We need a hydraulic rock breaker for excavators of 40 to 70 t, with a 180 mm pointed tool, the size our quarry and demolition customers ask for. About 150 a year. It bolts to the usual carrier adapter: a flat plate 760 x 850 mm with twelve M36 bolts, cut for a flange 50 to 52 mm thick. The holes lie on a 680 x 770 mm rectangle, one at each corner and one 190 mm from each corner along every side. Two hoses of 32 mm bore arrive with JIC 1 5/8-12 ends and must be free to swing 40 degrees. The carrier gives 250 to 320 l/min at up to 180 bar, with as much as 15 bar in the return.

At 285 l/min I want 8 kJ a blow and at least 300 blows a minute. When it's pressed onto the rock, at least 600 mm of tool should stand clear. Keep it under 4 t without the adapter and under 900 mm wide, so it goes down a trench. The lowest metre of the body should stay under 550 mm wide so the driver sees the point. He'll push with 200 kN, prise with about 40 kN sideways at the point, and rake boulders with the foot. He'll also fire it with no rock under the tool, and it has to survive that and not run on. Nobody greases by hand on these sites. A worn tool gets changed on site with hand tools. A lot of the work is in towns, so keep the noise down; we'll measure it.

We're a plate and machine shop. Our lathe takes nothing longer than 700 mm, and we have no boring mill, so deep bores have to be reached from both ends.

---

**What the brief comes down to**

There are four main load cases:
- 200 kN of feed along the tool.
- 40 kN sideways at the point.
- 180 bar in the oil passages.
- A blank blow, when the piston finds no tool to hit.

The lathe limit also matters, because the piston must fit it.

**Decisions**

1. **A percussion unit floating in a closed box.** Open side plates bolted to the unit would be lighter, but they leave the noise uncovered and carry the blows into the carrier through steel. I use a welded box, with the unit touching it only through plastic and rubber. A 118 mm polyurethane pad on top stands 6 mm proud, and the adapter squeezes it flush. It bears on about 71,000 mm² of the valve block, so 200 kN gives 2.8 MPa. A 35.7 mm plate lies below the unit, and liners at the sides leave about 1.5 mm.

2. **A box that is narrow below and wide above.** The valve block is 470 mm wide and the tool end only 350 mm. Straight sides at the head's width would make the foot 572 + 2 x 31.75 = 636 mm wide, over the 550 allowed. So the 19 mm side plates are cranked outwards by 76 mm, and the foot is 484 mm. Making every block 470 mm wide would also add about 500 kg to an estimated 3.6 t, and break the 4 t limit.

3. **Three blocks clamped by four long bolts.** One block would be 2,142 mm tall, far beyond our reach without a boring mill. Blocks of 870, 700 and 572 mm can be bored from both ends, with an extension on the spindle for the deepest. Oil and gas try to part the upper joint with about 640 kN at 180 bar. The bolts are waisted to 41 mm, 1,320 mm² each, so this is 121 MPa if they carried it alone. The preload that keeps the joint shut, and the bolts' fatigue under it, must still be worked out. The waist is thinner than the thread's root, so the stretch stays in the shank.

4. **A piston driven by oil and nitrogen together.** Supply pressure always stands under the lower collar (4,390 mm²). The valve feeds or drains the upper one (8,190 mm²). Nitrogen over the 166 mm rod stores part of the lift.
   - Energy: 150 bar on the difference of 3,800 mm² gives 57 kN, and about 20 bar of warm gas on 21,600 mm² gives 43 kN. Over 100 mm that is 10 kJ before losses. I expect about 8.1.
   - Rate: a blow takes 8,190 mm² x 100 mm = 0.82 l, so 285 l/min allows 348 blows. Leakage and the valve should leave about 304.
   - A longer stroke would give more energy, but the rod's top only just reaches through its seals at the bottom of its travel. More stroke means a longer piston, and 696 mm is all the lathe takes. That leaves the upper rod to set the energy. At 170 mm a blow would give only about 7 kJ; at 165 mm it would use 0.85 l and bring the rate down to about 295. Hence 166 mm.

5. **Valve in line, accumulator in front.** At 11 m/s the upper chamber takes 90 l/s and the lower one returns 48. The missing 42 l/s is nearly nine times what the pump gives, so a 2 litre accumulator sits on the valve block. Each blow draws about 0.3 l from it. Filled cold to 60 bar, it would sag from 150 to 96 bar; filled to 90 it holds 110, and doesn't run out of oil. Three 46 mm ducts carry the drive oil at 18 m/s. The 34.5 mm bores that join them to the valve are tighter: 30 l/s in each makes 32 m/s, which costs about 5 bar at a sharp bend. The accumulator's own bore is as narrow and passes 37 l/s at 40 m/s, about 8 bar a bend. The energy has no margin, so these bores must be widened before release. The spool lies above the gas chamber, in line with the piston. Its pilot ring (2,060 mm²) overcomes a smaller ring always under pressure (1,250 mm²). An 8 mm jet slows it at its stops.

6. **A blank blow ends in oil.** With no rock, the tool drops 70 mm onto its bars. The piston runs 35 mm past its striking position into a tapered oil cushion. There its waist joins supply to return, and the breaker rests until the tool is pressed in again.

7. **Tool held by two oval bars.** The bars lie in recesses 22 mm deep, so they also stop the tool from turning. One round pin across the shank would weaken its middle. Under feed, 10.7 mm stays free below the bars, and the tool's bevelled top edge bears on a hardened ring: 200 kN on 5,340 mm² is 37 MPa. Two bushes guide the shank. With the tool hanging, the sideways load gives 40 kN x 1,025 mm = 41 kNm at the middle of the lower bush, or 72 MPa in the 180 mm shank.

8. **Hoses on swivels under cast covers.** A 32 mm hose standing straight out of the valve block would have 215 mm to turn in before the 900 mm limit, which is too little. Each hose therefore leaves along the side from a swivel that turns 46 degrees.

9. **Wear steel only where rock rubs.** The foot has bars, a front plate and two claws of 450 HB steel. The rest of the welded box is S355, apart from the cast lifting eyes.

**Making**

- Box plates: cut from stock thicknesses, with wide bends and a land for each fillet weld. The flange's holes are drilled.
- Foot: sawn or cut wear steel, preheated for welding.
- Lifting eyes and swivel covers: sand cast, with draft and even walls.
- Three blocks: 42CrMo4, milled, bored and drilled. Passages are straight and plugged where they break out.
- Piston: turned, induction hardened and ground, with radiused reliefs at its shoulders.
- Spool: turned from 16MnCr5, case hardened and ground.
- Tool: milled lying down, because 1,530 mm is too long for the lathe, then hardened and ground on the shank.
- Long bolts: at 1,516 mm also too long for the lathe, so their waists are turned and their threads rolled by a subcontractor.
- Seal grooves: in turned bushes, not deep in the cylinder.
- Pad, guides and liners: milled from slab, which suits 150 a year.
- Rubber plugs, covers and diaphragm: compression moulded.

**Bought parts**

Seals, screws, plugs, hose fittings, gas valves, a 200 bar relief valve, an air inlet valve with filter, and an oil-driven grease pump with a 500 g cartridge that feeds both bushes.

**Assembly**

1. Weld and paint the box; press the guides and liners onto their pegs; lay in the bottom plate.
2. Fit impact ring, bushes, the two rear bar plugs and their pins in the lower block.
3. Add the lower seal bush, cylinder, piston, upper seal bush and gas sleeve.
4. Put on the cover with its valve, tighten the four bolts, and fit the accumulator.
5. Lower the unit through the flange; fit swivels and covers; fill the nitrogen; fit the pump plate.
6. Fit dust rings, tool, bars, front plugs, front pin and service plate.
7. Lay in the pad. A strap holds it until the adapter is fitted.

**Check against the brief**

- Adapter: met, with twelve 39 mm holes in a 50.8 mm flange.
- Hoses: met, JIC 1 5/8-12 and 46 degrees of swing.
- 8 kJ: missed. I estimate 8.1 kJ warm, too close to count before it is measured, and only about 7 cold. The 34.5 mm bores must be widened and the energy worked out again.
- 300 blows a minute: estimated 304, to be tested.
- Supply and return pressure: lifting should need about 160 bar with hot gas and 15 bar in the return; to be tested.
- Strength at 180 bar: to be tested. The web between duct and bush seat is 9 mm, and thinner at the seal's counterbore.
- Tool clear by 600 mm: met, 705 fed in and 775 hanging.
- Under 4 t: estimated 3.6 t, to be weighed.
- Width: met, 791 mm overall and 484 mm at the foot.
- 200 kN feed: met as a steady load on the steel, with 37 MPa on the ring against a yield of about 500. The pad's creep under 2.8 MPa isn't shown and needs a test. The blow's stress wave is to be tested.
- 40 kN sideways: 72 MPa in the tool and about 18 MPa in the box below its shoulders, against yields of about 500 and 345. The tool's bar recesses see about 65 MPa before their notch is counted; fatigue there must be worked out. The welds are to be tested.
- Raking: to be tested on the claw welds.
- Blank blows: missed. The breaker stops itself, but the cushion may peak near 1,150 bar. Hot, thin oil takes only about 6 m/s off the piston's 11, so it may still reach its floor at up to 5 m/s. This is the weakest point; to be tested. The cushion's taper must be reshaped, and worked out for hot and cold oil, so that the piston always stops in oil, at a peak that bush and cylinder can bear. If this costs stroke, the upper rod must be thinner still to keep the energy.
- Greasing: automatic; cartridge life to be tested.
- Tool change: three screws, two rubber plugs over the pin's ends, one pin, two bar plugs and two bars. Room for the hand tools is to be tried.
- Noise: to be measured.
- Accumulator: the diaphragm's bead is squeezed 13 % and its rim 12.5 %; gas tightness is to be tested.

**Open points**

The model that follows doesn't have the reshaped cushion or the wider bores yet. Three things hold up its release:
- Cushion: until blank blows with hot oil end short of the floor, and bush and cylinder are shown to bear the peak with cold oil.
- Upper rod: until the bores are widened, the cushion has settled the stroke, and energy and rate are measured.
- Long bolts and tool: until the bolts' preload, and the fatigue of both, are worked out.

design.py (build123d, millimetres) builds the pieces and their assembly, and ends with product, the parts list, where each made piece names the folder of its shop programs. Its other words: bodies: what moves as one, the first standing still; joins: how the copies of a body hold; joints: a tree, each at 0 in the pose drawn; after: joints that move first; holds_by: the pair that keeps a setting, or hand, or load; stops: copies that meet at the end of a range; cables: drawn only; order: each copy with the way it comes from, and how far; show: about six seconds of the product at work; stands: false if it is held, hung or bolted down; mounted: what a wall, door or bench holds; part_of: the larger machine; digs: goes into the ground; yearly: how many are made in a year; spec: the ratings, loads, sizes and flows of such a product. Part 1 of 3:

FILE: design.py
"""Boxed hydraulic breaker with a pointed tool, as shipped: the tool hangs on its retainer bars."""
from math import cos, radians, sin, sqrt, tan

from build123d import *


# Box. +x is the front; heights count from the underside of the foot.
BOX_H, TOOL_OUT, TOOL_DROP = 2404, 705, 70
FLANGE_T, FLANGE_W, FLANGE_BACK, FLANGE_FRONT, FLANGE_HOLE = 50.8, 760, -330, 520, 39  # takes a carrier adapter with 12 x M36
HOLE_BACK, HOLE_FRONT, HOLE_SIDE, HOLE_STEP = -290, 480, 340, 190
OPENING = [(-207, 260), (290, 260), (395, 150)]
NECK_H = BOX_H - FLANGE_T
WALL_T, WALL_X, WALL_Y = 25.4, 242, 228
BACK_SHOULDER, FRONT_SHOULDER, FRONT_WALL_H = 1390, 1270, 1700
SIDE_T, SIDE_Y, CRANK, CRANK_FROM, CRANK_TO, CRANK_R = 19.05, 210, 76, 1460, 1869, 170
INNER_X, INNER_Y, HEAD_Y = WALL_X - WALL_T, SIDE_Y - SIDE_T, SIDE_Y + CRANK
CHEEK, BROW_H, WELD_GAP = [(323, 1579), (449, 1754)], 2299, 1
RIB_R, RIB_Y, RIB_RUN = 110, 395, [(-181, NECK_H), (-181, 2052), (160, 1810), (160, 1644)]
RIB_HEEL, RIB_TOE = 378, 295
GUSSET_X, GUSSET_W, GUSSET_H, GUSSET_TOE = 421, 89, 161, 12
HEAD_T, HEAD_X, HEAD_KNEE, HEAD_R, APRON_ANGLE = 12.7, 420, 1750, 110, 30
WINDOW_W, WINDOW_H, WINDOW_Z = 410, 464, 2068
FOOT_H, WEAR_T, WEAR_H, WEAR_BEVEL, HEEL_T = 190.5, 31.75, 592, 20, 60.325
FOOT_Y = SIDE_Y + WEAR_T
CLAW_T, CLAW_L, CLAW_H, CLAW_SLOPE, CLAW_Y = 60.325, 165.1, 217, 29, 175
EYE_L, EYE_H, EYE_T, EYE_WEB, EYE_RIM, EYE_HOLE, EYE_X, EYE_Z, CAST_R = 170, 100, 52, 20, 18, 60, 44, (1033, 1525), 4
SERVICE_W, SERVICE_Z, SERVICE_R, SERVICE_SCREWS = 330, 384, 30, [(-138, 551), (138, 551), (0, 417)]
PLUG_HOLE, PLUG_HEAD, LIP_T = 60, 66, 3
BARB, BARB_L = 3, 4  # over the hole's size, behind the plate
SWIVEL_X, RETURN_Z, SUPPLY_Z = 127, 2042, 2162
PAD_W, PAD_R, PAD_T, PAD_HOLE, PAD_PLAY = 232, 40, 25.4, 130, 3
HOOD_H, HOOD_WALL, HOOD_MOUTH, LUG_R, LUG_D, LUG_H, HOOD_TURN = 103, 11, 55, 120, 46, 20, -45
HOOD_STEPS = [(95, 0), (78, 82), (64, HOOD_H)]  # half width over flats, height
HOOD_ROOM = [(HOOD_STEPS[0][0] - HOOD_WALL, 0), (68, 78), (58, HOOD_H - HOOD_WALL)]
THIN_T, PLATE_W, PLATE_FROM, PLATE_TO = 6.35, 492, 1793, 2312
PLATE_SCREWS = [(y, z) for y in (-222, 222) for z in (1853, 2290)]
OVAL_W, OVAL_H, OVAL_Z, OVAL_LIP = 196, 135, 1913, 8
PUMP_Y, PUMP_Z, PUMP_L, PUMP_H, PUMP_DEPTH = -128, 2215, 176, 55, 76
PUMP_SCREWS = [(y, z) for y in (-55, 55) for z in (-14, 14)]
PUMP_PORTS = [(-20, 0), (20, 0)]  # grease out, oil in
STRAP_W, STRAP_END = 64, 45
LOCK_WASHERS = {12: (19.5, 13, 2.5), 16: (25.4, 17, 3.4), 20: (30.7, 21.4, 3.4)}  # wedge-locking pairs, each drawn as one ring
STRAP_HOLES = [(HOLE_BACK, HOLE_STEP - HOLE_SIDE), (HOLE_FRONT, HOLE_SIDE - HOLE_STEP)]

# Floor, dust rings and suspension
FLOOR_T, FLOOR_GAP, SEAT_T, SEAT_HOLE = 76.2, 85, 38.1, 230
RING_D, RING_Z, RING_H, RING_BORE, COUNTER_D, COUNTER_T, FLOAT_D, FLOAT_T = 350, 5.5, 70, 200, 288, 9.53, 260, 15
RING_PLAY = 3  # a side in its flame-cut seat, and in all on its pins
DUST_PIN_X, DUST_PIN_Z, DUST_PIN_L = 172, 52, 476
PIN_D, PIN_HOLE, PIN_L, PIN_HEAD, LOCK_D, LOCK_BORE, LOCK_L = 28.575, 29, 344, 6, 36, 23, 20
GUIDE_T, LINER_T, GUIDE_NOSE = 30, 14.5, 5  # they leave the unit about 1.5 a side in the welded box, and thin to a nose that leads it in
GUIDE_H, GUIDE_PEG_Z, GREASE_SLOT, BOSS_D, BOSS_H, BOSS_CHAMFER = 586, 200, 44, 49.5, 18, 4
STRIP_W, STRIP_L, STRIP_Y, STRIP_Z, ABSORBER_X, ABSORBER_Z = 110, 260, 125, 1530, -100, 2080
PEG_D, PEG_L, LINER_PEG_L, PEG_PITCH, PEG_HOLE, WELD_ROOM = 38.1, 22, 12, 160, 37.5, 50  # the countersink clears a 4 mm fillet round each peg
SEAT_TOP = FLOOR_T + SEAT_T
CUSHION_BACK, CUSHION_FRONT, CUSHION_Y, CUSHION_NOTCH = -200, 180, 250, 104
CUSHION_PROUD, STRAP_WASHER_T = 6, 5  # the carrier's adapter squeezes the pad flush; the strap, on its washers, only nips it

# Percussion unit; the heights in each block count from its own underside
UNIT_Z, BLOCK, LOWER_W, COVER_W, LOWER_H, CYLINDER_H, COVER_H = 150, 370, 350, 470, 870, 700, 572
CYLINDER_Z = UNIT_Z + LOWER_H
COVER_Z = CYLINDER_Z + CYLINDER_H
TOP_Z = COVER_Z + COVER_H
FIT, END_PLAY, LIFT_XY = 0.1, 0.3, (65, 150)  # of bushes and collars on the diameter, and lengthwise; threads for M24 eye bolts
TIE_XY, TIE_HOLE, TIE_D, TIE_L, TIE_AF, TIE_HEAD, TIE_WASHER_T, TIE_NUT_H = 138, 50, 47.625, 1470, 75, 46, 12, 38
NUT_Z, NUT_ROOM, NUT_WALL_X, NUT_WALL_Y, CUTTER_R = 730, 62, 84, 100, 10  # nuts in pockets for threaded inserts
TIE_THREAD, TIE_WASHER_D, TIE_WASHER_CHAMFER, TIE_FILLET, TIE_CROWN, TIE_CROWN_ANGLE = 70, 92, 5.5, 6.35, 72, 30
TIE_WAIST, TIE_RAMP, TIE_WAISTS = 41, 20, ((-30, -700), (-770, -1385))  # thinner than the thread's root; the collar between them steadies the rod
DOWEL_XY, DOWEL_D, DOWEL_L = (75, -150), 20, 40
TOOL_D, TOOL_L = 180, 1530
TOOL_TIP, TIP_R, POINT_ANGLE, TOOL_CHAMFER = 30, 18, 15, 12
BUSH_D, BUSH_L, BUSH_BORE, BUSH_PIN_X, BUSH_PIN_Z, GREASE_Z, GREASE_W, GREASE_HOLE = 220, 200, 180.6, 115, 119, 166, 12, 10
BAR_W, BAR_H, BAR_L, BAR_Y, BAR_Z, BAR_PLAY, BAR_PIN_X, BAR_PLUG_L = 47.625, 114.3, 290, 92, 339, 1, 160, 35
RECESS_R, RECESS_L = 24, 195
RECESS_TOP = TOOL_OUT + TOOL_DROP + UNIT_Z + BAR_Z + (BAR_H - BAR_PLAY) / 2
IMPACT_H, IMPACT_BORE, IMPACT_LAND, THROAT_D, SHOULDER_T, VENT_Z = 70, 160, 30, 186, 52, 803
STRIKE_Z = TOOL_L - TOOL_OUT
IMPACT_Z = STRIKE_Z - TOOL_CHAMFER - UNIT_Z
SHOULDER_Z, UPPER_BUSH_Z = IMPACT_Z + IMPACT_H, IMPACT_Z - END_PLAY - BUSH_L
PISTON_L, BORE = 696, 195  # as long as the lathe takes
NOSE_D, LOWER_ROD, WAIST_D, UPPER_ROD = 150, 180, 180, 166
NOSE_L, COLLARS, COLLAR_CHAMFER, WAIST_RAMP, ROD_LEAD = 56, (280, 377, 442, 472), 1, 16, 6
RELIEF_R, RELIEF_H, RELIEF_L = 4, 0.5, 8  # at the rods' shoulders, after DIN 509 E
BRAKE, STROKE, WORKING_STROKE = 35, 110, 100  # piston travel below the strike position, above it to the stop, and to where it turns back
FOOT_BUSH_D, FOOT_BUSH_IN, FOOT_SPIGOT, DASHPOT_L, DASHPOT_MOUTH = 236, 83, 32, 33, 195.2
TOP_BUSH_D, TOP_BUSH_L, TOP_BUSH_Z, SLEEVE_BORE, SLEEVE_PROUD, LEAD_IN = 226, 78, 387, 196.85, 10, 2
SLEEVE_NIP = 0.04  # it is ground so much longer than its measured room, so that the cover clamps it and the upper bush
ROD_PLAY, SEAL_W, SEAL_H, SEAL_GROOVE, WIPER_W, TOOL_WIPER_Z, LAND_CHAMFER = 0.4, 7.5, 10, 11, 6, 12, 2.5
WIPER_Z, FOOT_SEALS, FOOT_LEAK_Z, FOOT_ORINGS, FOOT_STEP_Z = -27, (-11, 5), 20, (9, 72), 17  # from the cylinder's underside
TOP_LEAK_Z, TOP_SEALS, GAS_SEAL, TOP_ORINGS, TOP_STEP_Z = 18, (28, 44), 60, (9, 48), 38  # from the upper bush's underside
LEAK_W, LEAK_DEPTH, LEAK_HOLE, LEAK_PORTS = 6, 5, 5, (36, TOP_BUSH_Z + 28)
SEAT_STEP, SEAT_CONE, SEAT_CONES = 4, 4, (44, TOP_BUSH_Z + 15)  # the seats are stepped, so that no O-ring is pushed over a port
GALLERY_D, LAND, MOUTH_D, MOUTH_L, SCALLOP_H = 215, (155, 360), 206, 10, 44
PILOT_GROOVE, DRAIN_GROOVE = (180, 192), (208, 226)
DUCT_R, DUCT_D, DUCT_DEPTH, DUCT_SEAL_D, DUCT_SEAL_H = 145, 46, 458, 54, 2.4
SUPPLY, DRIVE, RETURN, PILOT = (-23, 23), (157, 180, 203), 270, 90  # bearings of the upright ducts; the drive ducts pass 90 l/s at the blow
DUCTS, LONG_DUCTS = (*SUPPLY, *DRIVE, RETURN, PILOT), (*SUPPLY, RETURN, PILOT)
MAIN_PORT_D, PORT_D, SMALL_PORT_D, PLUG_SEAT_D, PLUG_SEAT_H = 34.5, 28.5, 14.5, 44, 6  # for plugs M36, M30 and M16 x 1.5
SCALLOP_D, SCALLOP_R, CENTRE_DRILL = 125, 80, 50
VALVE_BIG, VALVE_SMALL, VALVE_NOSE, VALVE_FLOOR, VALVE_TRAVEL, VALVE_PLAY = 136, 130, 126, 304, 20, 0.06
VALVE_GALLERY_D, DRIVE_GALLERY, SUPPLY_GALLERY, PILOT_Z = 186, (356, 392), (416, 468), 542
PILOT_JET = 8  # holds the spool to 2 m/s at both of its stops
LID_D, LID_T, LID_PCD, LID_HUB, LID_H, LID_DEPTH, SPIGOT_D, SPIGOT_L = 236, 22, 196, 160, 50, 32, 150, 7.5
SPOOL_BORE, SPOOL_WAIST, SPOOL_LANDS, SPOOL_HOLE = 88.9, 104, (41, 79, 166, 202), 25
SPOOL_L = COVER_H + LID_DEPTH - VALVE_TRAVEL - VALVE_FLOOR
SIDE_DUCT_Y, FEED_X, TAKE_OFF_Z, GAS_D, GAS_L, GAS_PORT_Z = 200, 50, 530, 190, 240, 130
ACCU_Z, ACCU_D, ACCU_PCD, ACCU_BORE, ACCU_BASE_H, ACCU_RIM, ACCU_LID_H = 290, 240, 208, 160, 100, 52, 80  # 2 litres
ACCU_DEPTH, ACCU_LID_DEPTH, ACCU_FLOOR, ACCU_CONE, ACCU_SEAL_D, BUTTON_D = 70, 57, 80, 25, 91, 76
SKIN_T, SKIN_SEAT, BEAD_W, BEAD_H = 4, 3.5, 4.8, 10.4
LIP_D, LIP_RADII, BEAD_GROOVE_W, BEAD_GROOVE_H = 170, (2.5, 2), 6.35, 9
STEM_FLANGE, STEM_FLANGE_T, STEM_PCD, STEM_NECK, STEM_NECK_L, STEM_D, STEM_L, STEM_BORE = 110, 20, 88, 66, 65, 60, 141, 32
BANJO_D, BANJO_L, BANJO_FLAT, BANJO_GALLERY, BANJO_SEALS, SHIM_T = 120, 65, 55, 76, (8, 57), 3
STEM_WAIST, STEM_WAIST_L, STEM_RAMP, BANJO_GROOVE_D, BANJO_GROOVE_W, BACK_UP_T = 57, 27, 4, 65.6, 4.8, 1.4
HOSE_ANGLE, SWING = -30, (-38, 8)

BASE = (Align.CENTER, Align.CENTER, Align.MIN)
CORNERS = [(x * TIE_XY, y * TIE_XY) for x in (-1, 1) for y in (-1, 1)]
UP, DOWN, BACKWARD = (0, 0, 1), (0, 0, -1), (-1, 0, 0)
PITCH = {12: 1.75, 16: 2, 20: 2.5, 24: 3}


# Modelling aids
def turned(*profile):
    """A solid of revolution about z through (diameter, z) points."""
    with BuildSketch(Plane.XZ) as section:
        Polygon(*[(d / 2, z) for d, z in profile], align=None)
    return section.sketch


def groove(d0, d1, z, width):
    revolve(turned((d0, z), (d1, z), (d1, z + width), (d0, z + width)), Axis.Z, mode=Mode.SUBTRACT)


def rims(part, *places):
    """The circular edges at the given (diameter, z)."""
    circles = part.edges().filter_by(GeomType.CIRCLE)
    return [e for e in circles for d, z in places if abs(2 * e.radius - d) < 0.01 and abs(e.arc_center.Z - z) < 0.01]


def mirrored(half):
    return [*half, *[(-a, b) for a, b in reversed(half)]]


def circle(pcd, count, start=0):
    return [(pcd / 2 * cos(radians(start + k * 360 / count)), pcd / 2 * sin(radians(start + k * 360 / count))) for k in range(count)]


def hole(at, along, d, depth, **more):
    return dict(at=tuple(at), along=tuple(along), d=d, depth=depth, **more)


def tapped(at, along, size, depth):
    return hole(at, along, round(size - PITCH[size], 1), depth + 3 * PITCH[size], tap=size, tap_depth=depth)


def port(at, along, d, depth):
    """An oil passage with a fine thread at its mouth."""
    return hole(at, along, d, depth, tap=d + 1.5, pitch=1.5, tap_depth=19 if d > SMALL_PORT_D else 15)


def drill(holes):
    """Cuts holes with a 118 degree point; threads stand at their major diameter."""
    for h in holes:
        d, depth, mouth = h["d"], h["depth"], [(h["d"], 0)]
        if "tap" in h:
            mouth = [(h["tap"], 0), (h["tap"], h["tap_depth"]), (d, h["tap_depth"])]
        if "ream" in h:
            mouth = [(h["ream"], 0), (h["ream"], depth), (d, depth)]
        if "countersink" in h:
            mouth = [(h["countersink"], 0), (d, (h["countersink"] - d) / 2)]
        with BuildPart(mode=Mode.PRIVATE) as bit:
            revolve(turned((0, 0), *dict.fromkeys([*mouth, (d, depth)]), (0, depth + d / 2 / tan(radians(59)))), Axis.Z)
        add(Plane(h["at"], z_dir=h["along"]) * bit.part, mode=Mode.SUBTRACT)


def unrolled(spine, height):
    """How far along a bent plate's middle line the given height lies."""
    return spine.length * spine.param_at_point(spine.intersect(Plane.XY.offset(height))[0])


def folded(blank, spine, across, thickness):
    """Bends a blank (x along the bends, y along the middle line) to follow that line."""
    def frame(s):
        u = min(s / spine.length, 1)
        return Plane(spine @ u, x_dir=across, z_dir=Vector(across).cross(spine % u))

    def section(s):
        ends = blank.face().intersect(Edge.make_line((-1000, s), (1000, s)))[0]
        return frame(s) * Pos(ends.center().X) * Rot(90) * Rectangle(ends.length, thickness).face()

    zones, start = [], 0
    for edge in spine.order_edges():
        if edge.geom_type == GeomType.LINE:
            strip = (Pos(0, -start) * blank) & Rectangle(2000, edge.length, align=(Align.CENTER, Align.MIN))
            zones.append(extrude(frame(start) * strip, thickness / 2, both=True))
        else:
            zones.append(loft([section(start + edge.length * k / 6) for k in range(7)]))
        start += edge.length
    return Part() + zones


# Welded box
def inside_y(height):
    """Half the clear width between the side plates."""
    return INNER_Y + CRANK * min(max((height - CRANK_FROM) / (CRANK_TO - CRANK_FROM), 0), 1)


FLANGE_HOLES = [hole((x, s * y, FLANGE_T), DOWN, FLANGE_HOLE, FLANGE_T + 2) for s in (-1, 1) for x, y in
                [(x, HOLE_SIDE) for x in (HOLE_BACK, HOLE_BACK + HOLE_STEP, HOLE_FRONT - HOLE_STEP, HOLE_FRONT)] +
                [(x, HOLE_SIDE - HOLE_STEP) for x in (HOLE_BACK, HOLE_FRONT)]]


def flange_blank():
    with BuildSketch() as blank:
        Polygon(*[(x, -y) for x, y in OPENING], *OPENING[::-1], align=None)
        opening = fillet(blank.vertices(), 60)
        with Locations(((FLANGE_BACK + FLANGE_FRONT) / 2, 0)):
            Rectangle(FLANGE_FRONT - FLANGE_BACK, FLANGE_W)
        add(opening, mode=Mode.SUBTRACT)
    return blank.sketch


def plate(blank, thickness, holes=()):
    with BuildPart() as part:
        extrude(blank, thickness, dir=UP)
        drill(holes)
    return part.part


def make_flange():
    return plate(flange_blank(), FLANGE_T, FLANGE_HOLES)


def wall_blank(shoulder, top):
    """A wall overhangs the side plates up to its shoulder, and stands between them above it."""
    heights = [h for h in (shoulder, CRANK_FROM, CRANK_TO) if h < top] + [top]
    with BuildSketch() as blank:
        Polygon(*mirrored([(SIDE_Y, 0), (SIDE_Y, FOOT_H + 2 * WELD_GAP), (WALL_Y, FOOT_H + 2 * WELD_GAP), (WALL_Y, shoulder), *[(inside_y(h) - WELD_GAP, h) for h in heights]]), align=None)
        chamfer([v for v in blank.vertices() if abs(v.X) == WALL_Y and v.Y == shoulder], 12)
        with Locations((-BAR_Y, UNIT_Z + BAR_Z), (BAR_Y, UNIT_Z + BAR_Z)):  # to draw and to drive out the retainer bars
            if top == NECK_H:
                Circle(PLUG_HOLE / 2, mode=Mode.SUBTRACT)
            else:
                SlotOverall(BAR_H + 12, BAR_W + 10, rotation=90, mode=Mode.SUBTRACT)
    return blank.sketch


FRONT_WALL_HOLES = [tapped((y, z, WALL_T), DOWN, 16, WALL_T + 4) for y, z in SERVICE_SCREWS]


def make_front_wall():
    return plate(wall_blank(FRONT_SHOULDER, FRONT_WALL_H), WALL_T, FRONT_WALL_HOLES)


def make_back_wall():
    return plate(wall_blank(BACK_SHOULDER, NECK_H), WALL_T)


def side_spine(side):
    y = SIDE_Y - SIDE_T / 2
    return Wire(FilletPolyline(*[(0, side * a, h) for a, h in [(y, 0), (y, CRANK_FROM), (y + CRANK, CRANK_TO), (y + CRANK, NECK_H)]], radius=CRANK_R).edges())


def pin_plugs(side):
    """Where the unit's cross pins are reached through a side plate."""
    places = [(-BAR_PIN_X, BAR_Z), (BAR_PIN_X, BAR_Z), (BUSH_PIN_X, BUSH_PIN_Z)] + [(BUSH_PIN_X, UPPER_BUSH_Z + BUSH_PIN_Z)] * (side > 0)
    return [(x, UNIT_Z + z) for x, z in places]


def side_blank(side):
    spine = side_spine(side)
    outline = [(-INNER_X, 0), (INNER_X, 0), (INNER_X, FRONT_SHOULDER), (WALL_X, FRONT_SHOULDER), *CHEEK, (FLANGE_FRONT, BROW_H), (FLANGE_FRONT, NECK_H),
               (FLANGE_BACK, NECK_H), (FLANGE_BACK, BROW_H), (-WALL_X, BACK_SHOULDER), (-INNER_X, BACK_SHOULDER)]
    with BuildSketch() as blank:
        Polygon(*[(x, unrolled(spine, h)) for x, h in outline], align=None)
        with Locations(*pin_plugs(side)):
            Circle(PLUG_HOLE / 2, mode=Mode.SUBTRACT)
        with Locations((-DUST_PIN_X, DUST_PIN_Z), (DUST_PIN_X, DUST_PIN_Z)):
            Circle(LOCK_D / 2, mode=Mode.SUBTRACT)
        with Locations((SWIVEL_X, unrolled(spine, SUPPLY_Z if side > 0 else RETURN_Z) + PAD_PLAY / 2)):  # the pad is stood on the sill, and welded
            RectangleRounded(PAD_W + PAD_PLAY, PAD_W + PAD_PLAY, PAD_R, mode=Mode.SUBTRACT)
    return blank.sketch


def make_near_side_plate():
    return folded(side_blank(-1), side_spine(-1), (1, 0, 0), SIDE_T)


def make_far_side_plate():
    return folded(side_blank(1), side_spine(1), (1, 0, 0), SIDE_T)


def rib_spine():
    return Wire(FilletPolyline(*[(x, 0, h) for x, h in RIB_RUN], radius=RIB_R).edges())


def rib_blank():
    spine = rib_spine()
    knee = spine.order_edges()[3]
    (upper, lower), toe = sorted((v.Z for v in knee.vertices()), reverse=True), RIB_RUN[-1][1]
    root = [(HEAD_Y, NECK_H), (HEAD_Y, CRANK_TO - 8), *[(inside_y(h) + SIDE_T + gap, h) for h, gap in [(upper, 3), (lower, 1.5), (toe, 0.5)]]]
    crest = [(RIB_TOE, toe), (RIB_HEEL, lower), (RIB_Y, upper), (RIB_Y, BROW_H), (FLANGE_W / 2, NECK_H)]
    with BuildSketch() as blank:
        Polygon(*[(y, unrolled(spine, h)) for y, h in root + crest][::-1], align=None)
    return blank.sketch


def make_near_rib():
    return folded(rib_blank(), rib_spine(), (0, -1, 0), SIDE_T)


def make_far_rib():
    return folded(rib_blank(), rib_spine(), (0, 1, 0), SIDE_T)


def gusset_blank():
    with BuildSketch() as blank:
        Polygon((0, 0), (0, -GUSSET_H), (GUSSET_TOE, -GUSSET_H), (GUSSET_W, 0), align=None)
    return blank.sketch


def make_gusset():
    return plate(gusset_blank(), SIDE_T)

def head_spine():
    x, end = HEAD_X - HEAD_T / 2, WALL_X + HEAD_T / 2 * sin(radians(APRON_ANGLE))
    return Wire(FilletPolyline((x, 0, NECK_H), (x, 0, HEAD_KNEE), (end, 0, HEAD_KNEE - (x - end) * tan(radians(APRON_ANGLE))), radius=HEAD_R).edges())


def head_blank():
    spine = head_spine()
    lower, upper = sorted(v.Z for v in spine.order_edges()[1].vertices())
    edge = [(NECK_H, 0), (CRANK_TO + 20, 0), (CRANK_TO, WELD_GAP), (upper, 2), (lower, 3), ((spine @ 1).Z, 1.5)]
    with BuildSketch() as blank:
        Polygon(*mirrored([(inside_y(h) - gap, unrolled(spine, h)) for h, gap in edge]), align=None)
        with Locations((0, NECK_H - WINDOW_Z)):
            RectangleRounded(WINDOW_W, WINDOW_H, 100, mode=Mode.SUBTRACT)
    return blank.sketch


HEAD_HOLES = [tapped((HEAD_X, y, z), (-1, 0, 0), 12, HEAD_T + 4) for y, z in PLATE_SCREWS]

def make_head_plate():
    bent = folded(head_blank(), head_spine(), (0, 1, 0), HEAD_T)
    with BuildPart() as head:
        add(bent)
        drill(HEAD_HOLES)
    return head.part


LUGS = circle(2 * LUG_R, 4)[1:]
PAD_HOLES = [tapped((x, y, PAD_T), DOWN, 12, PAD_T + 4) for x, y in LUGS]


def pad_blank():
    with BuildSketch() as blank:
        RectangleRounded(PAD_W, PAD_W, PAD_R, rotation=-HOOD_TURN)
        Circle(PAD_HOLE / 2, mode=Mode.SUBTRACT)
    return blank.sketch


def make_swivel_pad():
    return plate(pad_blank(), PAD_T, PAD_HOLES)


FLOOR_HOLES = [hole((DUST_PIN_X, s * INNER_Y, DUST_PIN_Z), (0, -s, 0), PIN_HOLE, INNER_Y) for s in (-1, 1)]


def floor_blank():
    with BuildSketch() as blank:
        with Locations((FLOOR_GAP, 0)):
            Rectangle(INNER_X - FLOOR_GAP, 2 * INNER_Y, align=(Align.MIN, Align.CENTER))
        Circle(RING_D / 2 + RING_PLAY, mode=Mode.SUBTRACT)
    return blank.sketch


def make_floor_block():
    return plate(floor_blank(), FLOOR_T, FLOOR_HOLES)


def seat_blank():
    with BuildSketch() as blank:
        Rectangle(2 * INNER_X, 2 * INNER_Y)
        Circle(SEAT_HOLE / 2, mode=Mode.SUBTRACT)
    return blank.sketch


def make_seat_plate():
    return plate(seat_blank(), SEAT_T)


SIDE_BAR_HOLES = [hole((x, WEAR_T / 2, DUST_PIN_Z - FOOT_H / 2), (0, -1, 0), LOCK_D, WEAR_T + 2) for x in (-DUST_PIN_X, DUST_PIN_X)]


def make_side_bar():
    with BuildPart() as bar:
        Box(2 * WALL_X, WEAR_T, FOOT_H)
        drill(SIDE_BAR_HOLES)
    return bar.part


def make_heel_bar():
    with BuildPart() as bar:
        Box(HEEL_T, 2 * FOOT_Y, FOOT_H)
    return bar.part


def service_blank(gap=-WELD_GAP):
    with BuildSketch() as blank:
        with Locations((0, WEAR_H)):
            Rectangle(SERVICE_W + 2 * gap, WEAR_H - SERVICE_Z + gap, align=(Align.CENTER, Align.MAX))
        fillet(blank.vertices().group_by(Axis.Y)[0], SERVICE_R + gap)
    return blank.sketch


def wear_blank():
    with BuildSketch() as blank:
        Polygon(*mirrored([(FOOT_Y, 0), (FOOT_Y, FOOT_H), (WALL_Y, FOOT_H), (WALL_Y, WEAR_H)]), align=None)
        add(service_blank(0), mode=Mode.SUBTRACT)
    return blank.sketch


SERVICE_HOLES = [hole((y, z, WEAR_T), DOWN, 17.5, WEAR_T + 2, countersink=34) for y, z in SERVICE_SCREWS]  # sunk, not counterbored


def bevelled(blank, holes=()):
    with BuildPart() as part:
        add(plate(blank, WEAR_T, holes))
        chamfer(part.edges().filter_by(Axis.X).group_by(Axis.Y)[-1].group_by(Axis.Z)[-1], WEAR_BEVEL)
    return part.part


def make_wear_plate():
    return bevelled(wear_blank())


def make_service_plate():
    return bevelled(service_blank(), SERVICE_HOLES)


def make_claw():
    rise = CLAW_L / 2 * tan(radians(CLAW_SLOPE))
    with BuildPart() as claw:
        with BuildSketch(Plane.XZ):
            Polygon((-CLAW_L / 2, 0), (CLAW_L / 2, 0), (CLAW_L / 2, CLAW_H - rise), (-CLAW_L / 2, CLAW_H + rise), align=None)
        extrude(amount=CLAW_T / 2, both=True)
    return claw.part


def make_lifting_eye():
    body, foot = EYE_T / 2 - 6, 28
    with BuildPart() as eye:
        with BuildSketch() as outline:
            with BuildLine():
                arc = ThreePointArc((0, -EYE_L / 2), (EYE_H, 0), (0, EYE_L / 2))
                Line((0, EYE_L / 2), (0, -EYE_L / 2))
            make_face()
        extrude(amount=body, taper=3)
        with BuildSketch():
            add(outline.sketch)
            Rectangle(2 * foot, EYE_L + 10, mode=Mode.INTERSECT)
        extrude(amount=EYE_T / 2, taper=3)
        fillet([e for e in eye.edges().filter_by(Axis.Y) if e.is_interior], CAST_R - 1)
        with BuildSketch(Plane.XY.offset(body)) as pockets:  # between rim, boss and foot
            with Locations(arc.arc_center):
                Circle(arc.radius - EYE_RIM)
            with Locations((EYE_X, 0)):
                Circle(EYE_HOLE / 2 + 10, mode=Mode.SUBTRACT)
            with Locations((foot + CAST_R, 0)):
                Rectangle(EYE_L, EYE_L, align=(Align.MAX, Align.CENTER), mode=Mode.SUBTRACT)
            fillet(pockets.vertices(), CAST_R + 1)
        extrude(amount=EYE_WEB / 2 - body, taper=3, mode=Mode.SUBTRACT)
        fillet(eye.edges().filter_by_position(Axis.Z, EYE_WEB / 2 - 0.01, EYE_WEB / 2 + 0.01).filter_by(Plane.XY), CAST_R)
        with Locations((EYE_X, 0)):
            Cone(EYE_HOLE / 2, EYE_HOLE / 2 + 3, EYE_T / 2, align=BASE, mode=Mode.SUBTRACT)
        mirror(about=Plane.XY)
    return eye.part


def make_peg(length=PEG_L):
    with BuildPart() as peg:
        Cylinder(PEG_D / 2, length, align=BASE)
    return peg.part


def make_liner_peg():
    return make_peg(LINER_PEG_L)


# Covers, and the strap that keeps the elastic pad in until the carrier's adapter is bolted on
HOOD_HOLES = [hole((x, y, LUG_H), DOWN, 13.5, LUG_H + 2) for x, y in LUGS]


def octagonal(steps):
    with BuildPart() as body:
        for half, z in steps:
            with BuildSketch(Plane.XY.offset(z)):
                RegularPolygon(half, 8, major_radius=False, rotation=22.5)
        loft(ruled=True)
    return body.part


def make_swivel_cover(holes=HOOD_HOLES):
    with BuildPart() as hood:
        with BuildSketch():
            with PolarLocations(LUG_R - LUG_D / 2, 3, 90, 270):
                SlotCenterToCenter(LUG_D, LUG_D)
        extrude(amount=LUG_H, taper=5)
        add(octagonal(HOOD_STEPS))
        add(octagonal(HOOD_ROOM), mode=Mode.SUBTRACT)
        split(bisect_by=Plane((HOOD_MOUTH, 0, 0), z_dir=(1, 0, tan(radians(3)))), keep=Keep.BOTTOM)  # open toward the hose
        fillet([e for e in hood.edges().filter_by(Plane.XY) if e.is_interior and e.center().Z != HOOD_ROOM[1][1]], CAST_R)
        drill(holes)
    return hood.part


def make_noise_cover():
    with BuildPart() as cover:
        revolve(turned((STEM_NECK - 2, 0), (PAD_HOLE - 12, 0), (PAD_HOLE - 11, -15), (PAD_HOLE + 1, -15), (PAD_HOLE + 1, 0), (PAD_HOLE + 20, 0),
                       (PAD_HOLE + 20, 4), (STEM_NECK - 2, 4)), Axis.Z)
    return cover.part


def make_noise_plug():
    with BuildPart() as plug:
        revolve(turned((0, 0), (PLUG_HOLE - 12, 0), (PLUG_HOLE - 11, -SIDE_T - BARB_L), (PLUG_HOLE - 1, -SIDE_T - BARB_L), (PLUG_HOLE + BARB, -SIDE_T),
                       (PLUG_HOLE + 1, -SIDE_T), (PLUG_HOLE + 1, 0), (PLUG_HEAD, 0), (PLUG_HEAD, LIP_T), (0, LIP_T)), Axis.Z)
    return plug.part


def pump_plate_blank():
    with BuildSketch() as blank:
        Polygon(*mirrored([(158, PLATE_FROM), (PLATE_W / 2, PLATE_FROM + 46), (PLATE_W / 2, PLATE_TO)]), align=None)
        fillet(blank.vertices(), 15)
        with Locations((0, OVAL_Z)):
            SlotOverall(OVAL_W, OVAL_H, mode=Mode.SUBTRACT)
        with Locations(*PLATE_SCREWS, *[(PUMP_Y + y, PUMP_Z + z) for y, z in PUMP_SCREWS]):
            Circle(13.5 / 2, mode=Mode.SUBTRACT)
        with Locations((PUMP_Y, PUMP_Z)):  # for the pump's two elbows
            SlotOverall(78, 38, mode=Mode.SUBTRACT)
    return blank.sketch


def make_pump_plate():
    return plate(pump_plate_blank(), THIN_T)


def make_oval_cover():
    with BuildPart() as cover:
        with BuildSketch():
            SlotOverall(OVAL_W + 2 * OVAL_LIP, OVAL_H + 2 * OVAL_LIP)
        extrude(amount=LIP_T)
        with BuildSketch():
            SlotOverall(OVAL_W + 1, OVAL_H + 1)
        extrude(amount=-THIN_T)
        with BuildSketch(Plane.XY.offset(-THIN_T)):
            SlotOverall(OVAL_W + BARB, OVAL_H + BARB)
        extrude(amount=-BARB_L, taper=25)
        with BuildSketch():
            SlotOverall(OVAL_W - 11, OVAL_H - 11)
        extrude(amount=-THIN_T - BARB_L, mode=Mode.SUBTRACT)
        with Locations((-25, 8), (-25, -24)):  # finger holes
            Hole(8)
    return cover.part


STRAP_SPAN = Vector(STRAP_HOLES[1]) - Vector(STRAP_HOLES[0])


def strap_blank():
    with BuildSketch() as blank:
        Rectangle(STRAP_SPAN.length + 2 * STRAP_END, STRAP_W)
        with GridLocations(STRAP_SPAN.length, 0, 2, 1):
            Circle(FLANGE_HOLE / 2, mode=Mode.SUBTRACT)
    return blank.sketch


def make_strap():
    return plate(strap_blank(), THIN_T)


# Suspension and dust rings
CUSHION_H = BOX_H + CUSHION_PROUD - TOP_Z
CUSHION_POCKETS = [((0, 0), LID_D + 6, LID_H + 10), ((DUCT_R, 0), 56, 8), ((0, DUCT_R), 56, 8)]  # over lid and plugs


def cushion_blank():
    with BuildSketch() as blank:
        with Locations(((CUSHION_BACK + CUSHION_FRONT) / 2, 0)):
            Rectangle(CUSHION_FRONT - CUSHION_BACK, 2 * CUSHION_Y)
        for x, y in CORNERS:  # notches round the bolt heads
            with Locations((x, y)):
                Circle(CUSHION_NOTCH / 2, mode=Mode.SUBTRACT)
            with Locations((x * 1.45, y * 1.45)):
                Rectangle(190, 190, mode=Mode.SUBTRACT)
    return blank.sketch


def make_elastic_pad():
    with BuildPart() as pad:
        extrude(cushion_blank(), CUSHION_H)
        for at, d, depth in CUSHION_POCKETS:
            with Locations(at):
                Cylinder(d / 2, depth, align=BASE, mode=Mode.SUBTRACT)
    return pad.part


def buffer_blank():
    with BuildSketch() as blank:
        RectangleRounded(BLOCK, LOWER_W, 15)
        Circle(SEAT_HOLE / 2, mode=Mode.SUBTRACT)
    return blank.sketch


def make_bottom_plate():
    with BuildPart() as buffer:
        extrude(buffer_blank(), SEAT_TOP - UNIT_Z)
        with Locations(*CORNERS):  # bosses that locate the lower block
            Cylinder(BOSS_D / 2, BOSS_H, align=BASE)
        chamfer(rims(buffer, (BOSS_D, BOSS_H)), BOSS_CHAMFER)
    return buffer.part


GUIDE_PEGS, STRIP_PEGS = [(0, GUIDE_PEG_Z)], [(0, -PEG_PITCH / 2), (0, PEG_PITCH / 2)]


def peg_holes(pegs):
    return [hole((x, y, 0), UP, PEG_HOLE, GUIDE_T + 2, countersink=WELD_ROOM) for x, y in pegs]


def guide(blank, thickness, pegs):
    """A plastic guide that is pressed onto pegs; its wall is at z = 0, and the unit comes in from +y."""
    with BuildPart() as part:
        add(plate(blank, thickness, peg_holes(pegs)))
        split(bisect_by=Plane((0, blank.bounding_box().max.Y, GUIDE_NOSE), z_dir=(0, 1, 1)), keep=Keep.BOTTOM)
    return part.part


def guide_blank():
    with BuildSketch() as blank:
        with Locations((0, SEAT_TOP)):
            Rectangle(2 * INNER_Y - 4, GUIDE_H, align=(Align.CENTER, Align.MIN))
        with Locations((0, SEAT_TOP + GUIDE_H)):  # for the lower grease elbow and its hose
            SlotCenterToCenter(2 * (SEAT_TOP + GUIDE_H - UNIT_Z - GREASE_Z), GREASE_SLOT, rotation=90, mode=Mode.SUBTRACT)
        with Locations((-BAR_Y, UNIT_Z + BAR_Z), (BAR_Y, UNIT_Z + BAR_Z)):
            SlotOverall(BAR_H + 12, BAR_W + 10, rotation=90, mode=Mode.SUBTRACT)
    return blank.sketch


def make_guide_plate():
    return guide(guide_blank(), GUIDE_T, GUIDE_PEGS)


def liner_blank():
    with BuildSketch() as blank:
        with Locations((0, SEAT_TOP)):
            Rectangle(BLOCK, GUIDE_H, align=(Align.CENTER, Align.MIN))
        with Locations(*{(s * x, z) for x, z in pin_plugs(-1) for s in (-1, 1)}):  # for the cross pins and the noise plugs' barbs
            Circle(PLUG_HOLE / 2 + 2 * BARB, mode=Mode.SUBTRACT)
    return blank.sketch


def make_side_liner():
    return guide(liner_blank(), LINER_T, GUIDE_PEGS)


def strip_blank():
    with BuildSketch() as blank:
        RectangleRounded(STRIP_W, STRIP_L, 15)
    return blank.sketch


def make_guide_strip():
    return guide(strip_blank(), GUIDE_T, STRIP_PEGS)


COUNTER_Z = RING_H - COUNTER_T
FLOAT_Z = COUNTER_Z - FLOAT_T - 0.25


def make_guide_ring():
    with BuildPart() as ring:
        revolve(turned((RING_BORE, 0), (RING_D, 0), (RING_D, RING_H), (COUNTER_D + 0.5, RING_H), (COUNTER_D + 0.5, COUNTER_Z), (FLOAT_D + 16, COUNTER_Z),
                       (FLOAT_D + 16, FLOAT_Z), (RING_BORE, FLOAT_Z)), Axis.Z)
        chamfer(rims(ring, (RING_D, 0), (RING_BORE, 0)), 3)
        groove(2 * DUST_PIN_X - PIN_HOLE - RING_PLAY, RING_D, DUST_PIN_Z - RING_Z - PIN_HOLE / 2 - RING_PLAY, PIN_HOLE + RING_PLAY)
    return ring.part


def annulus(outer, inner):
    with BuildSketch() as blank:
        Circle(outer / 2)
        Circle(inner / 2, mode=Mode.SUBTRACT)
    return blank.sketch


def make_counter_ring():
    return plate(annulus(COUNTER_D, RING_BORE), COUNTER_T)


def make_floating_ring():
    return plate(annulus(FLOAT_D, TOOL_D + 1), FLOAT_T)


def grooved_pin(length):
    with BuildPart() as pin:
        Cylinder(PIN_D / 2, length, align=BASE)
        chamfer(pin.edges().filter_by(GeomType.CIRCLE), 2)
        groove(LOCK_BORE, PIN_D, PIN_HEAD, LOCK_L)
    return pin.part


def make_cross_pin():
    return grooved_pin(PIN_L)


def make_dust_pin():
    return grooved_pin(DUST_PIN_L)


def make_locking_bush():
    return plate(annulus(LOCK_D + 2, LOCK_BORE), LOCK_L)


# Lower part
def tie_holes(height):
    return [hole((x, y, z), along, TIE_HOLE, height / 2 + 2) for x, y in CORNERS for z, along in [(0, UP), (height, DOWN)]]


def dowel_hole(z, along, fit):
    return hole((*DOWEL_XY, z), along, DOWEL_D - 0.5, DOWEL_L / 2 + 3, ream=DOWEL_D + fit)


def lifting_holes(height):
    return [tapped((s * LIFT_XY[0], s * LIFT_XY[1], height), DOWN, 24, 36) for s in (-1, 1)]


LOWER_BORES = [(BUSH_D, 0, SHOULDER_Z), (THROAT_D, SHOULDER_Z, SHOULDER_Z + SHOULDER_T), (BUSH_D, SHOULDER_Z + SHOULDER_T, LOWER_H)]  # the shoulder backs the impact ring
UNIT_PINS = [(x, z - UNIT_Z) for x, z in pin_plugs(1)]
GREASE_PORTS = (GREASE_Z, UPPER_BUSH_Z + GREASE_Z)  # each meets the feed hole of a wear bush
LOWER_HOLES = [*[hole((x, y, LOWER_H), DOWN, TIE_HOLE, LOWER_H - NUT_Z + 2) for x, y in CORNERS],
               *[hole((x, y, 0), UP, TIE_HOLE, BOSS_H + 2) for x, y in CORNERS],
               *[hole((x, LOWER_W / 2, z), (0, -1, 0), LOCK_D, 32) for x, z in UNIT_PINS],
               *[hole((x, s * LOWER_W / 2, z), (0, -s, 0), PIN_HOLE, LOWER_W / 2 + 2) for x, z in UNIT_PINS for s in (-1, 1)],
               *[port((BLOCK / 2, 0, z), BACKWARD, SMALL_PORT_D, (BLOCK - BUSH_D) / 2 + 3) for z in GREASE_PORTS],
               port((BLOCK / 2, 0, VENT_Z), BACKWARD, PORT_D, (BLOCK - BUSH_D) / 2 + 3),  # the strike chamber draws filtered air here, and blows it out along the tool
               *lifting_holes(LOWER_H), dowel_hole(LOWER_H, DOWN, -0.02)]


def nut_pocket():
    with BuildSketch() as pocket:
        with Locations((NUT_WALL_X, NUT_Z)):
            RectangleRounded(BLOCK / 2 - NUT_WALL_X + 3 * CUTTER_R, NUT_ROOM, CUTTER_R, align=(Align.MIN, Align.MAX))
        mirror(about=Plane.YZ)
    return pocket.sketch


def bore(steps):
    for d, start, end in steps:
        with Locations((0, 0, start)):
            Cylinder(d / 2, end - start, align=BASE, mode=Mode.SUBTRACT)


def make_lower_block():
    with BuildPart() as block:
        Box(BLOCK, LOWER_W, LOWER_H, align=BASE)
        bore(LOWER_BORES)
        with BuildSketch(Plane.YZ):
            with Locations((-BAR_Y, BAR_Z), (BAR_Y, BAR_Z)):
                SlotOverall(BAR_H + BAR_PLAY, BAR_W + BAR_PLAY, rotation=90)
        extrude(amount=BLOCK / 2, both=True, mode=Mode.SUBTRACT)
        for y in (NUT_WALL_Y, -LOWER_W / 2):
            extrude(Plane.XZ.offset(y) * nut_pocket(), LOWER_W / 2 - NUT_WALL_Y, dir=(0, -1, 0), mode=Mode.SUBTRACT)
        drill(LOWER_HOLES)
    return block.part


BUSH_HOLES = [hole((BUSH_D / 2, 0, GREASE_Z), BACKWARD, GREASE_HOLE, (BUSH_D - BUSH_BORE) / 2)]


def make_wear_bush():
    with BuildPart() as bush:
        extrude(annulus(BUSH_D - FIT, BUSH_BORE), BUSH_L)
        chamfer(bush.edges().filter_by(GeomType.CIRCLE), 2)
        groove(BUSH_BORE, TOOL_D + 2 * WIPER_W, TOOL_WIPER_Z, SEAL_GROOVE)
        groove(BUSH_BORE, BUSH_BORE + 6, GREASE_Z - GREASE_W / 2, GREASE_W)  # spreads the grease
        drill(BUSH_HOLES)
        with Locations((BUSH_PIN_X, 0, BUSH_PIN_Z)):
            Cylinder(PIN_HOLE / 2, BUSH_D, rotation=(90, 0, 0), mode=Mode.SUBTRACT)
    return bush.part


def make_impact_ring():
    with BuildPart() as ring:
        revolve(turned((TOOL_D, 0), (BUSH_D - 3 * FIT, 0), (BUSH_D - 3 * FIT, IMPACT_H), (THROAT_D, IMPACT_H), (THROAT_D, IMPACT_LAND),
                       (IMPACT_BORE, IMPACT_LAND), (IMPACT_BORE, (TOOL_D - IMPACT_BORE) / 2)), Axis.Z)
        chamfer(rims(ring, (BUSH_D - 3 * FIT, 0), (BUSH_D - 3 * FIT, IMPACT_H)), 2)
        fillet(rims(ring, (THROAT_D, IMPACT_LAND)), 3)
    return ring.part


def bar_section():
    with BuildSketch() as section:
        SlotOverall(BAR_H, BAR_W)
    return section.sketch


BAR_HOLES = [tapped((0, 0, z), along, 12, 24) for z, along in [(0, UP), (BAR_L, DOWN)]]  # an M12 screw draws the bars and their plugs


def make_retainer_bar():
    return plate(bar_section(), BAR_L, BAR_HOLES)


NOTCH_Z, NOTCH_MOUTH = BAR_PIN_X - (BLOCK / 2 - 1 - BAR_PLUG_L), 24
PULL_HOLES = [tapped((s * (BAR_H - BAR_W) / 2, 0, BAR_PLUG_L), DOWN, 12, BAR_PLUG_L + 4) for s in (-1, 1)]

def make_notched_plug():
    with BuildPart() as plug:
        extrude(bar_section(), BAR_PLUG_L)
        with BuildSketch(Plane.XZ):
            with Locations((0, NOTCH_Z)):
                Circle(PIN_HOLE / 2)
            Rectangle(NOTCH_MOUTH, NOTCH_Z)
        extrude(amount=BAR_W, both=True, mode=Mode.SUBTRACT)
        drill(PULL_HOLES)
    return plug.part

def make_tool():
    with BuildPart() as tool:
        Cylinder(TOOL_D / 2, TOOL_L, align=BASE, rotation=(0, 0, 45))
        chamfer(rims(tool, (TOOL_D, TOOL_L)), TOOL_CHAMFER)
        for x, y in circle(2, 4):
            split(bisect_by=Plane((x * TOOL_TIP / 2, y * TOOL_TIP / 2, 0), z_dir=(x, y, -tan(radians(POINT_ANGLE)))), keep=Keep.BOTTOM)
        fillet(tool.edges().group_by(Axis.Z)[0], TIP_R)
        with BuildSketch(Plane.YZ):  # recesses for the retainer bars
            with Locations((-BAR_Y, RECESS_TOP - RECESS_L / 2), (BAR_Y, RECESS_TOP - RECESS_L / 2)):
                SlotOverall(RECESS_L, 2 * RECESS_R, rotation=90)
        extrude(amount=TOOL_D / 2, both=True, mode=Mode.SUBTRACT)
    return tool.part


# Cylinder and piston. Supply pressure always stands under the lower collar and lifts the piston against the nitrogen. Near the top
# the collar uncovers the pilot groove, the spool goes down, and oil reaches the upper collar, whose area is 1.9 times as large.
# Just before the blow the waist drains the pilot groove and the spool returns. If the tool has dropped away, the dashpot stops the
# piston, and the waist joins the supply gallery to the return: the breaker rests until the tool lifts the piston again.
# With 14 bar of nitrogen over the piston and 90 in the accumulator, both filled cold, 285 l/min give about 8.1 kJ and 304 blows a minute.
# Lifting takes 150 bar when warm, and about 160 with the gas at 80 C and 15 bar in the return.
def duct_at(bearing, z, radius=DUCT_R):
    return round(radius * cos(radians(bearing)), 3), round(radius * sin(radians(bearing)), 3), z


def cross_port(bearing, z, d, to, half=BLOCK / 2):
    """A plugged drilling from the face in front of a duct, through the duct, to the radius "to"."""
    return port(duct_at(bearing, z, half), duct_at(bearing, 0, -1), d, half - to)


FOOT_SEAT = [(FOOT_BUSH_D, 0), (FOOT_BUSH_D, SEAT_CONES[0]), (FOOT_BUSH_D - SEAT_STEP, SEAT_CONES[0] + SEAT_CONE), (FOOT_BUSH_D - SEAT_STEP, FOOT_BUSH_IN + END_PLAY)]
PISTON_LAND = [(BORE, LAND[0]), (BORE, LAND[1]), (MOUTH_D, LAND[1] + MOUTH_L)]  # its conical mouth leads the piston in
TOP_SEAT = [(TOP_BUSH_D - SEAT_STEP, TOP_BUSH_Z), (TOP_BUSH_D - SEAT_STEP, SEAT_CONES[1]), (TOP_BUSH_D, SEAT_CONES[1] + SEAT_CONE), (TOP_BUSH_D, CYLINDER_H)]
SCALLOPS = [(SUPPLY, FOOT_BUSH_IN - 2, FOOT_BUSH_IN + SCALLOP_H), (DRIVE, LAND[1] + 2, TOP_BUSH_Z + 2)]  # they open the galleries into their ducts
SIDE_PORTS = [cross_port(duct, z, d, to, BLOCK / 2 - PLUG_SEAT_H) for duct, z, d, to in [  # their plugs are sunk, clear of the box
    (RETURN, sum(DRAIN_GROOVE) / 2, PORT_D, BORE / 2 + 6), (PILOT, sum(PILOT_GROOVE) / 2, SMALL_PORT_D, BORE / 2 + 6),
    *[(RETURN, z, SMALL_PORT_D, TOP_BUSH_D / 2 - 2) for z in LEAK_PORTS]]]
CYLINDER_PORTS = [*[port(duct_at(duct, PLUG_SEAT_H), UP, MAIN_PORT_D, CYLINDER_H - DUCT_DEPTH) for duct in LONG_DUCTS], *SIDE_PORTS]  # drilled from both ends
CYLINDER_HOLES = [*tie_holes(CYLINDER_H), *[hole(duct_at(duct, CYLINDER_H), DOWN, DUCT_D, DUCT_DEPTH if duct in LONG_DUCTS else CYLINDER_H - LAND[1]) for duct in DUCTS],
                  *CYLINDER_PORTS, *lifting_holes(CYLINDER_H), dowel_hole(0, UP, 0.03), dowel_hole(CYLINDER_H, DOWN, -0.02)]


def make_cylinder():
    with BuildPart() as block:
        Box(BLOCK, BLOCK, CYLINDER_H, align=BASE)
        revolve(turned((0, 0), *FOOT_SEAT, (GALLERY_D, FOOT_SEAT[-1][1]), (GALLERY_D, LAND[0]), *PISTON_LAND, (MOUTH_D, TOP_BUSH_Z), *TOP_SEAT, (0, CYLINDER_H)),
                Axis.Z, mode=Mode.SUBTRACT)
        bore([(GALLERY_D, *PILOT_GROOVE), (GALLERY_D, *DRAIN_GROOVE)])
        chamfer(rims(block, (FOOT_BUSH_D, 0), (TOP_BUSH_D, CYLINDER_H)), LEAD_IN)
        for ducts, start, end in SCALLOPS:
            with Locations(*[duct_at(duct, start, SCALLOP_R) for duct in ducts]):
                Cylinder(SCALLOP_D / 2, end - start, align=BASE, mode=Mode.SUBTRACT)
        with Locations(*[duct_at(duct, CYLINDER_H - DUCT_SEAL_H) for duct in DUCTS]):
            Cylinder(DUCT_SEAL_D / 2, DUCT_SEAL_H, align=BASE, mode=Mode.SUBTRACT)
        with Locations(*[Plane(h["at"], z_dir=-Vector(h["along"])) for h in CYLINDER_PORTS]):
            Cylinder(PLUG_SEAT_D / 2, PLUG_SEAT_H, align=BASE, mode=Mode.SUBTRACT)
        drill(CYLINDER_HOLES)
    return block.part


PISTON_HOLES = [tapped((0, 0, PISTON_L), DOWN, 24, 36)]  # for an eye bolt


def make_piston():
    a, b, c, e = COLLARS
    collar, lower, upper, lead = BORE - FIT, LOWER_ROD - 2 * RELIEF_H, UPPER_ROD - 2 * RELIEF_H, 2 * LEAD_IN
    with BuildPart() as piston:
        revolve(turned((0, 0), (NOSE_D, 0), (NOSE_D, NOSE_L), (LOWER_ROD - lead, NOSE_L), (LOWER_ROD, NOSE_L + ROD_LEAD),
                       (LOWER_ROD, a - RELIEF_L), (lower, a - RELIEF_L + 2), (lower, a), (collar, a),
                       (collar, b), (WAIST_D, b + WAIST_RAMP), (WAIST_D, c - WAIST_RAMP), (collar, c),
                       (collar, e), (upper, e), (upper, e + RELIEF_L - 2), (UPPER_ROD, e + RELIEF_L),
                       (UPPER_ROD, PISTON_L - ROD_LEAD), (UPPER_ROD - lead, PISTON_L), (0, PISTON_L)), Axis.Z)
        chamfer(rims(piston, (NOSE_D, 0)), 2)
        chamfer(rims(piston, (collar, a), (collar, e)), COLLAR_CHAMFER)
        fillet(rims(piston, (lower, a), (upper, e)), RELIEF_R)
        fillet(rims(piston, (NOSE_D, NOSE_L), (WAIST_D, b + WAIST_RAMP), (WAIST_D, c - WAIST_RAMP)), 10)
        drill(PISTON_HOLES)
    return piston.part


# In each seal bush a close land guides the rod and throttles the oil. The groove behind it drains to the return duct, so the seals see only return pressure.
def leak_holes(d, rod, z):
    return [hole(duct_at(a, z + LEAK_W / 2, (d - SEAT_STEP) / 2), duct_at(a, 0, -1), LEAK_HOLE, (d - SEAT_STEP - rod) / 2 - 3) for a in range(0, 360, 90)]


def o_ring_groove(d, z):
    groove(d - 8, d, z - 3.25, 6.5)


FOOT_LEAK_HOLES, TOP_LEAK_HOLES = leak_holes(FOOT_BUSH_D, LOWER_ROD, FOOT_LEAK_Z), leak_holes(TOP_BUSH_D, UPPER_ROD, TOP_LEAK_Z)


def make_lower_seal_bush():
    big, small, land, floor = FOOT_BUSH_D - FIT, FOOT_BUSH_D - SEAT_STEP - FIT, LOWER_ROD + FIT, FOOT_BUSH_IN - DASHPOT_L
    with BuildPart() as bush:  # the seals' grooves are in a bush, not in the cylinder
        revolve(turned((land, -FOOT_SPIGOT), (BUSH_D - FIT, -FOOT_SPIGOT), (BUSH_D - FIT, 0), (big, 0), (big, FOOT_STEP_Z), (small, FOOT_STEP_Z), (small, FOOT_BUSH_IN),
                       (DASHPOT_MOUTH, FOOT_BUSH_IN), (BORE, floor), (land, floor)), Axis.Z)  # the tapered dashpot brakes a blank blow
        bore([(LOWER_ROD + ROD_PLAY, -FOOT_SPIGOT, FOOT_LEAK_Z), (LOWER_ROD + 2 * LEAK_DEPTH, FOOT_LEAK_Z, FOOT_LEAK_Z + LEAK_W)])
        chamfer(rims(bush, (BUSH_D - FIT, -FOOT_SPIGOT), (big, FOOT_STEP_Z), (small, FOOT_BUSH_IN)), 1.5)
        chamfer(rims(bush, (land, floor)), LAND_CHAMFER)
        groove(land, LOWER_ROD + 2 * WIPER_W, WIPER_Z, SEAL_GROOVE)
        for z in FOOT_SEALS:
            groove(land, LOWER_ROD + 2 * SEAL_W, z, SEAL_GROOVE)
        o_ring_groove(FOOT_BUSH_D, FOOT_ORINGS[0])
        o_ring_groove(FOOT_BUSH_D - SEAT_STEP, FOOT_ORINGS[1])
        drill(FOOT_LEAK_HOLES)
    return bush.part


def make_upper_seal_bush():
    big, small, land = TOP_BUSH_D - FIT, TOP_BUSH_D - SEAT_STEP - FIT, UPPER_ROD + FIT
    with BuildPart() as bush:
        revolve(turned((land, 0), (small, 0), (small, TOP_STEP_Z), (big, TOP_STEP_Z), (big, TOP_BUSH_L), (land, TOP_BUSH_L)), Axis.Z)
        bore([(UPPER_ROD + ROD_PLAY, TOP_LEAK_Z, TOP_BUSH_L), (UPPER_ROD + 2 * LEAK_DEPTH, TOP_LEAK_Z, TOP_LEAK_Z + LEAK_W)])
        chamfer(rims(bush, (small, 0), (big, TOP_STEP_Z), (big, TOP_BUSH_L)), 1)
        chamfer(rims(bush, (land, 0)), LAND_CHAMFER)
        for z in (*TOP_SEALS, GAS_SEAL):
            groove(land, UPPER_ROD + 2 * SEAL_W, z, SEAL_GROOVE)
        o_ring_groove(TOP_BUSH_D - SEAT_STEP, TOP_ORINGS[0])
        o_ring_groove(TOP_BUSH_D, TOP_ORINGS[1])
        drill(TOP_LEAK_HOLES)
    return bush.part


SLEEVE_L, SLEEVE_SEAL_D, SLEEVE_SEAL_H = CYLINDER_H + SLEEVE_PROUD - TOP_BUSH_Z - TOP_BUSH_L + SLEEVE_NIP, 214, 4


def make_gas_sleeve():
    with BuildPart() as sleeve:  # walls the nitrogen chamber, holds the upper bush down and centres the cover
        extrude(annulus(TOP_BUSH_D - 3 * FIT, SLEEVE_BORE), SLEEVE_L)
        chamfer(rims(sleeve, (TOP_BUSH_D - 3 * FIT, 0), (TOP_BUSH_D - 3 * FIT, SLEEVE_L)), 1)
        bore([(SLEEVE_SEAL_D, 0, SLEEVE_SEAL_H), (SLEEVE_SEAL_D, SLEEVE_L - SLEEVE_SEAL_H, SLEEVE_L)])
    return sleeve.part
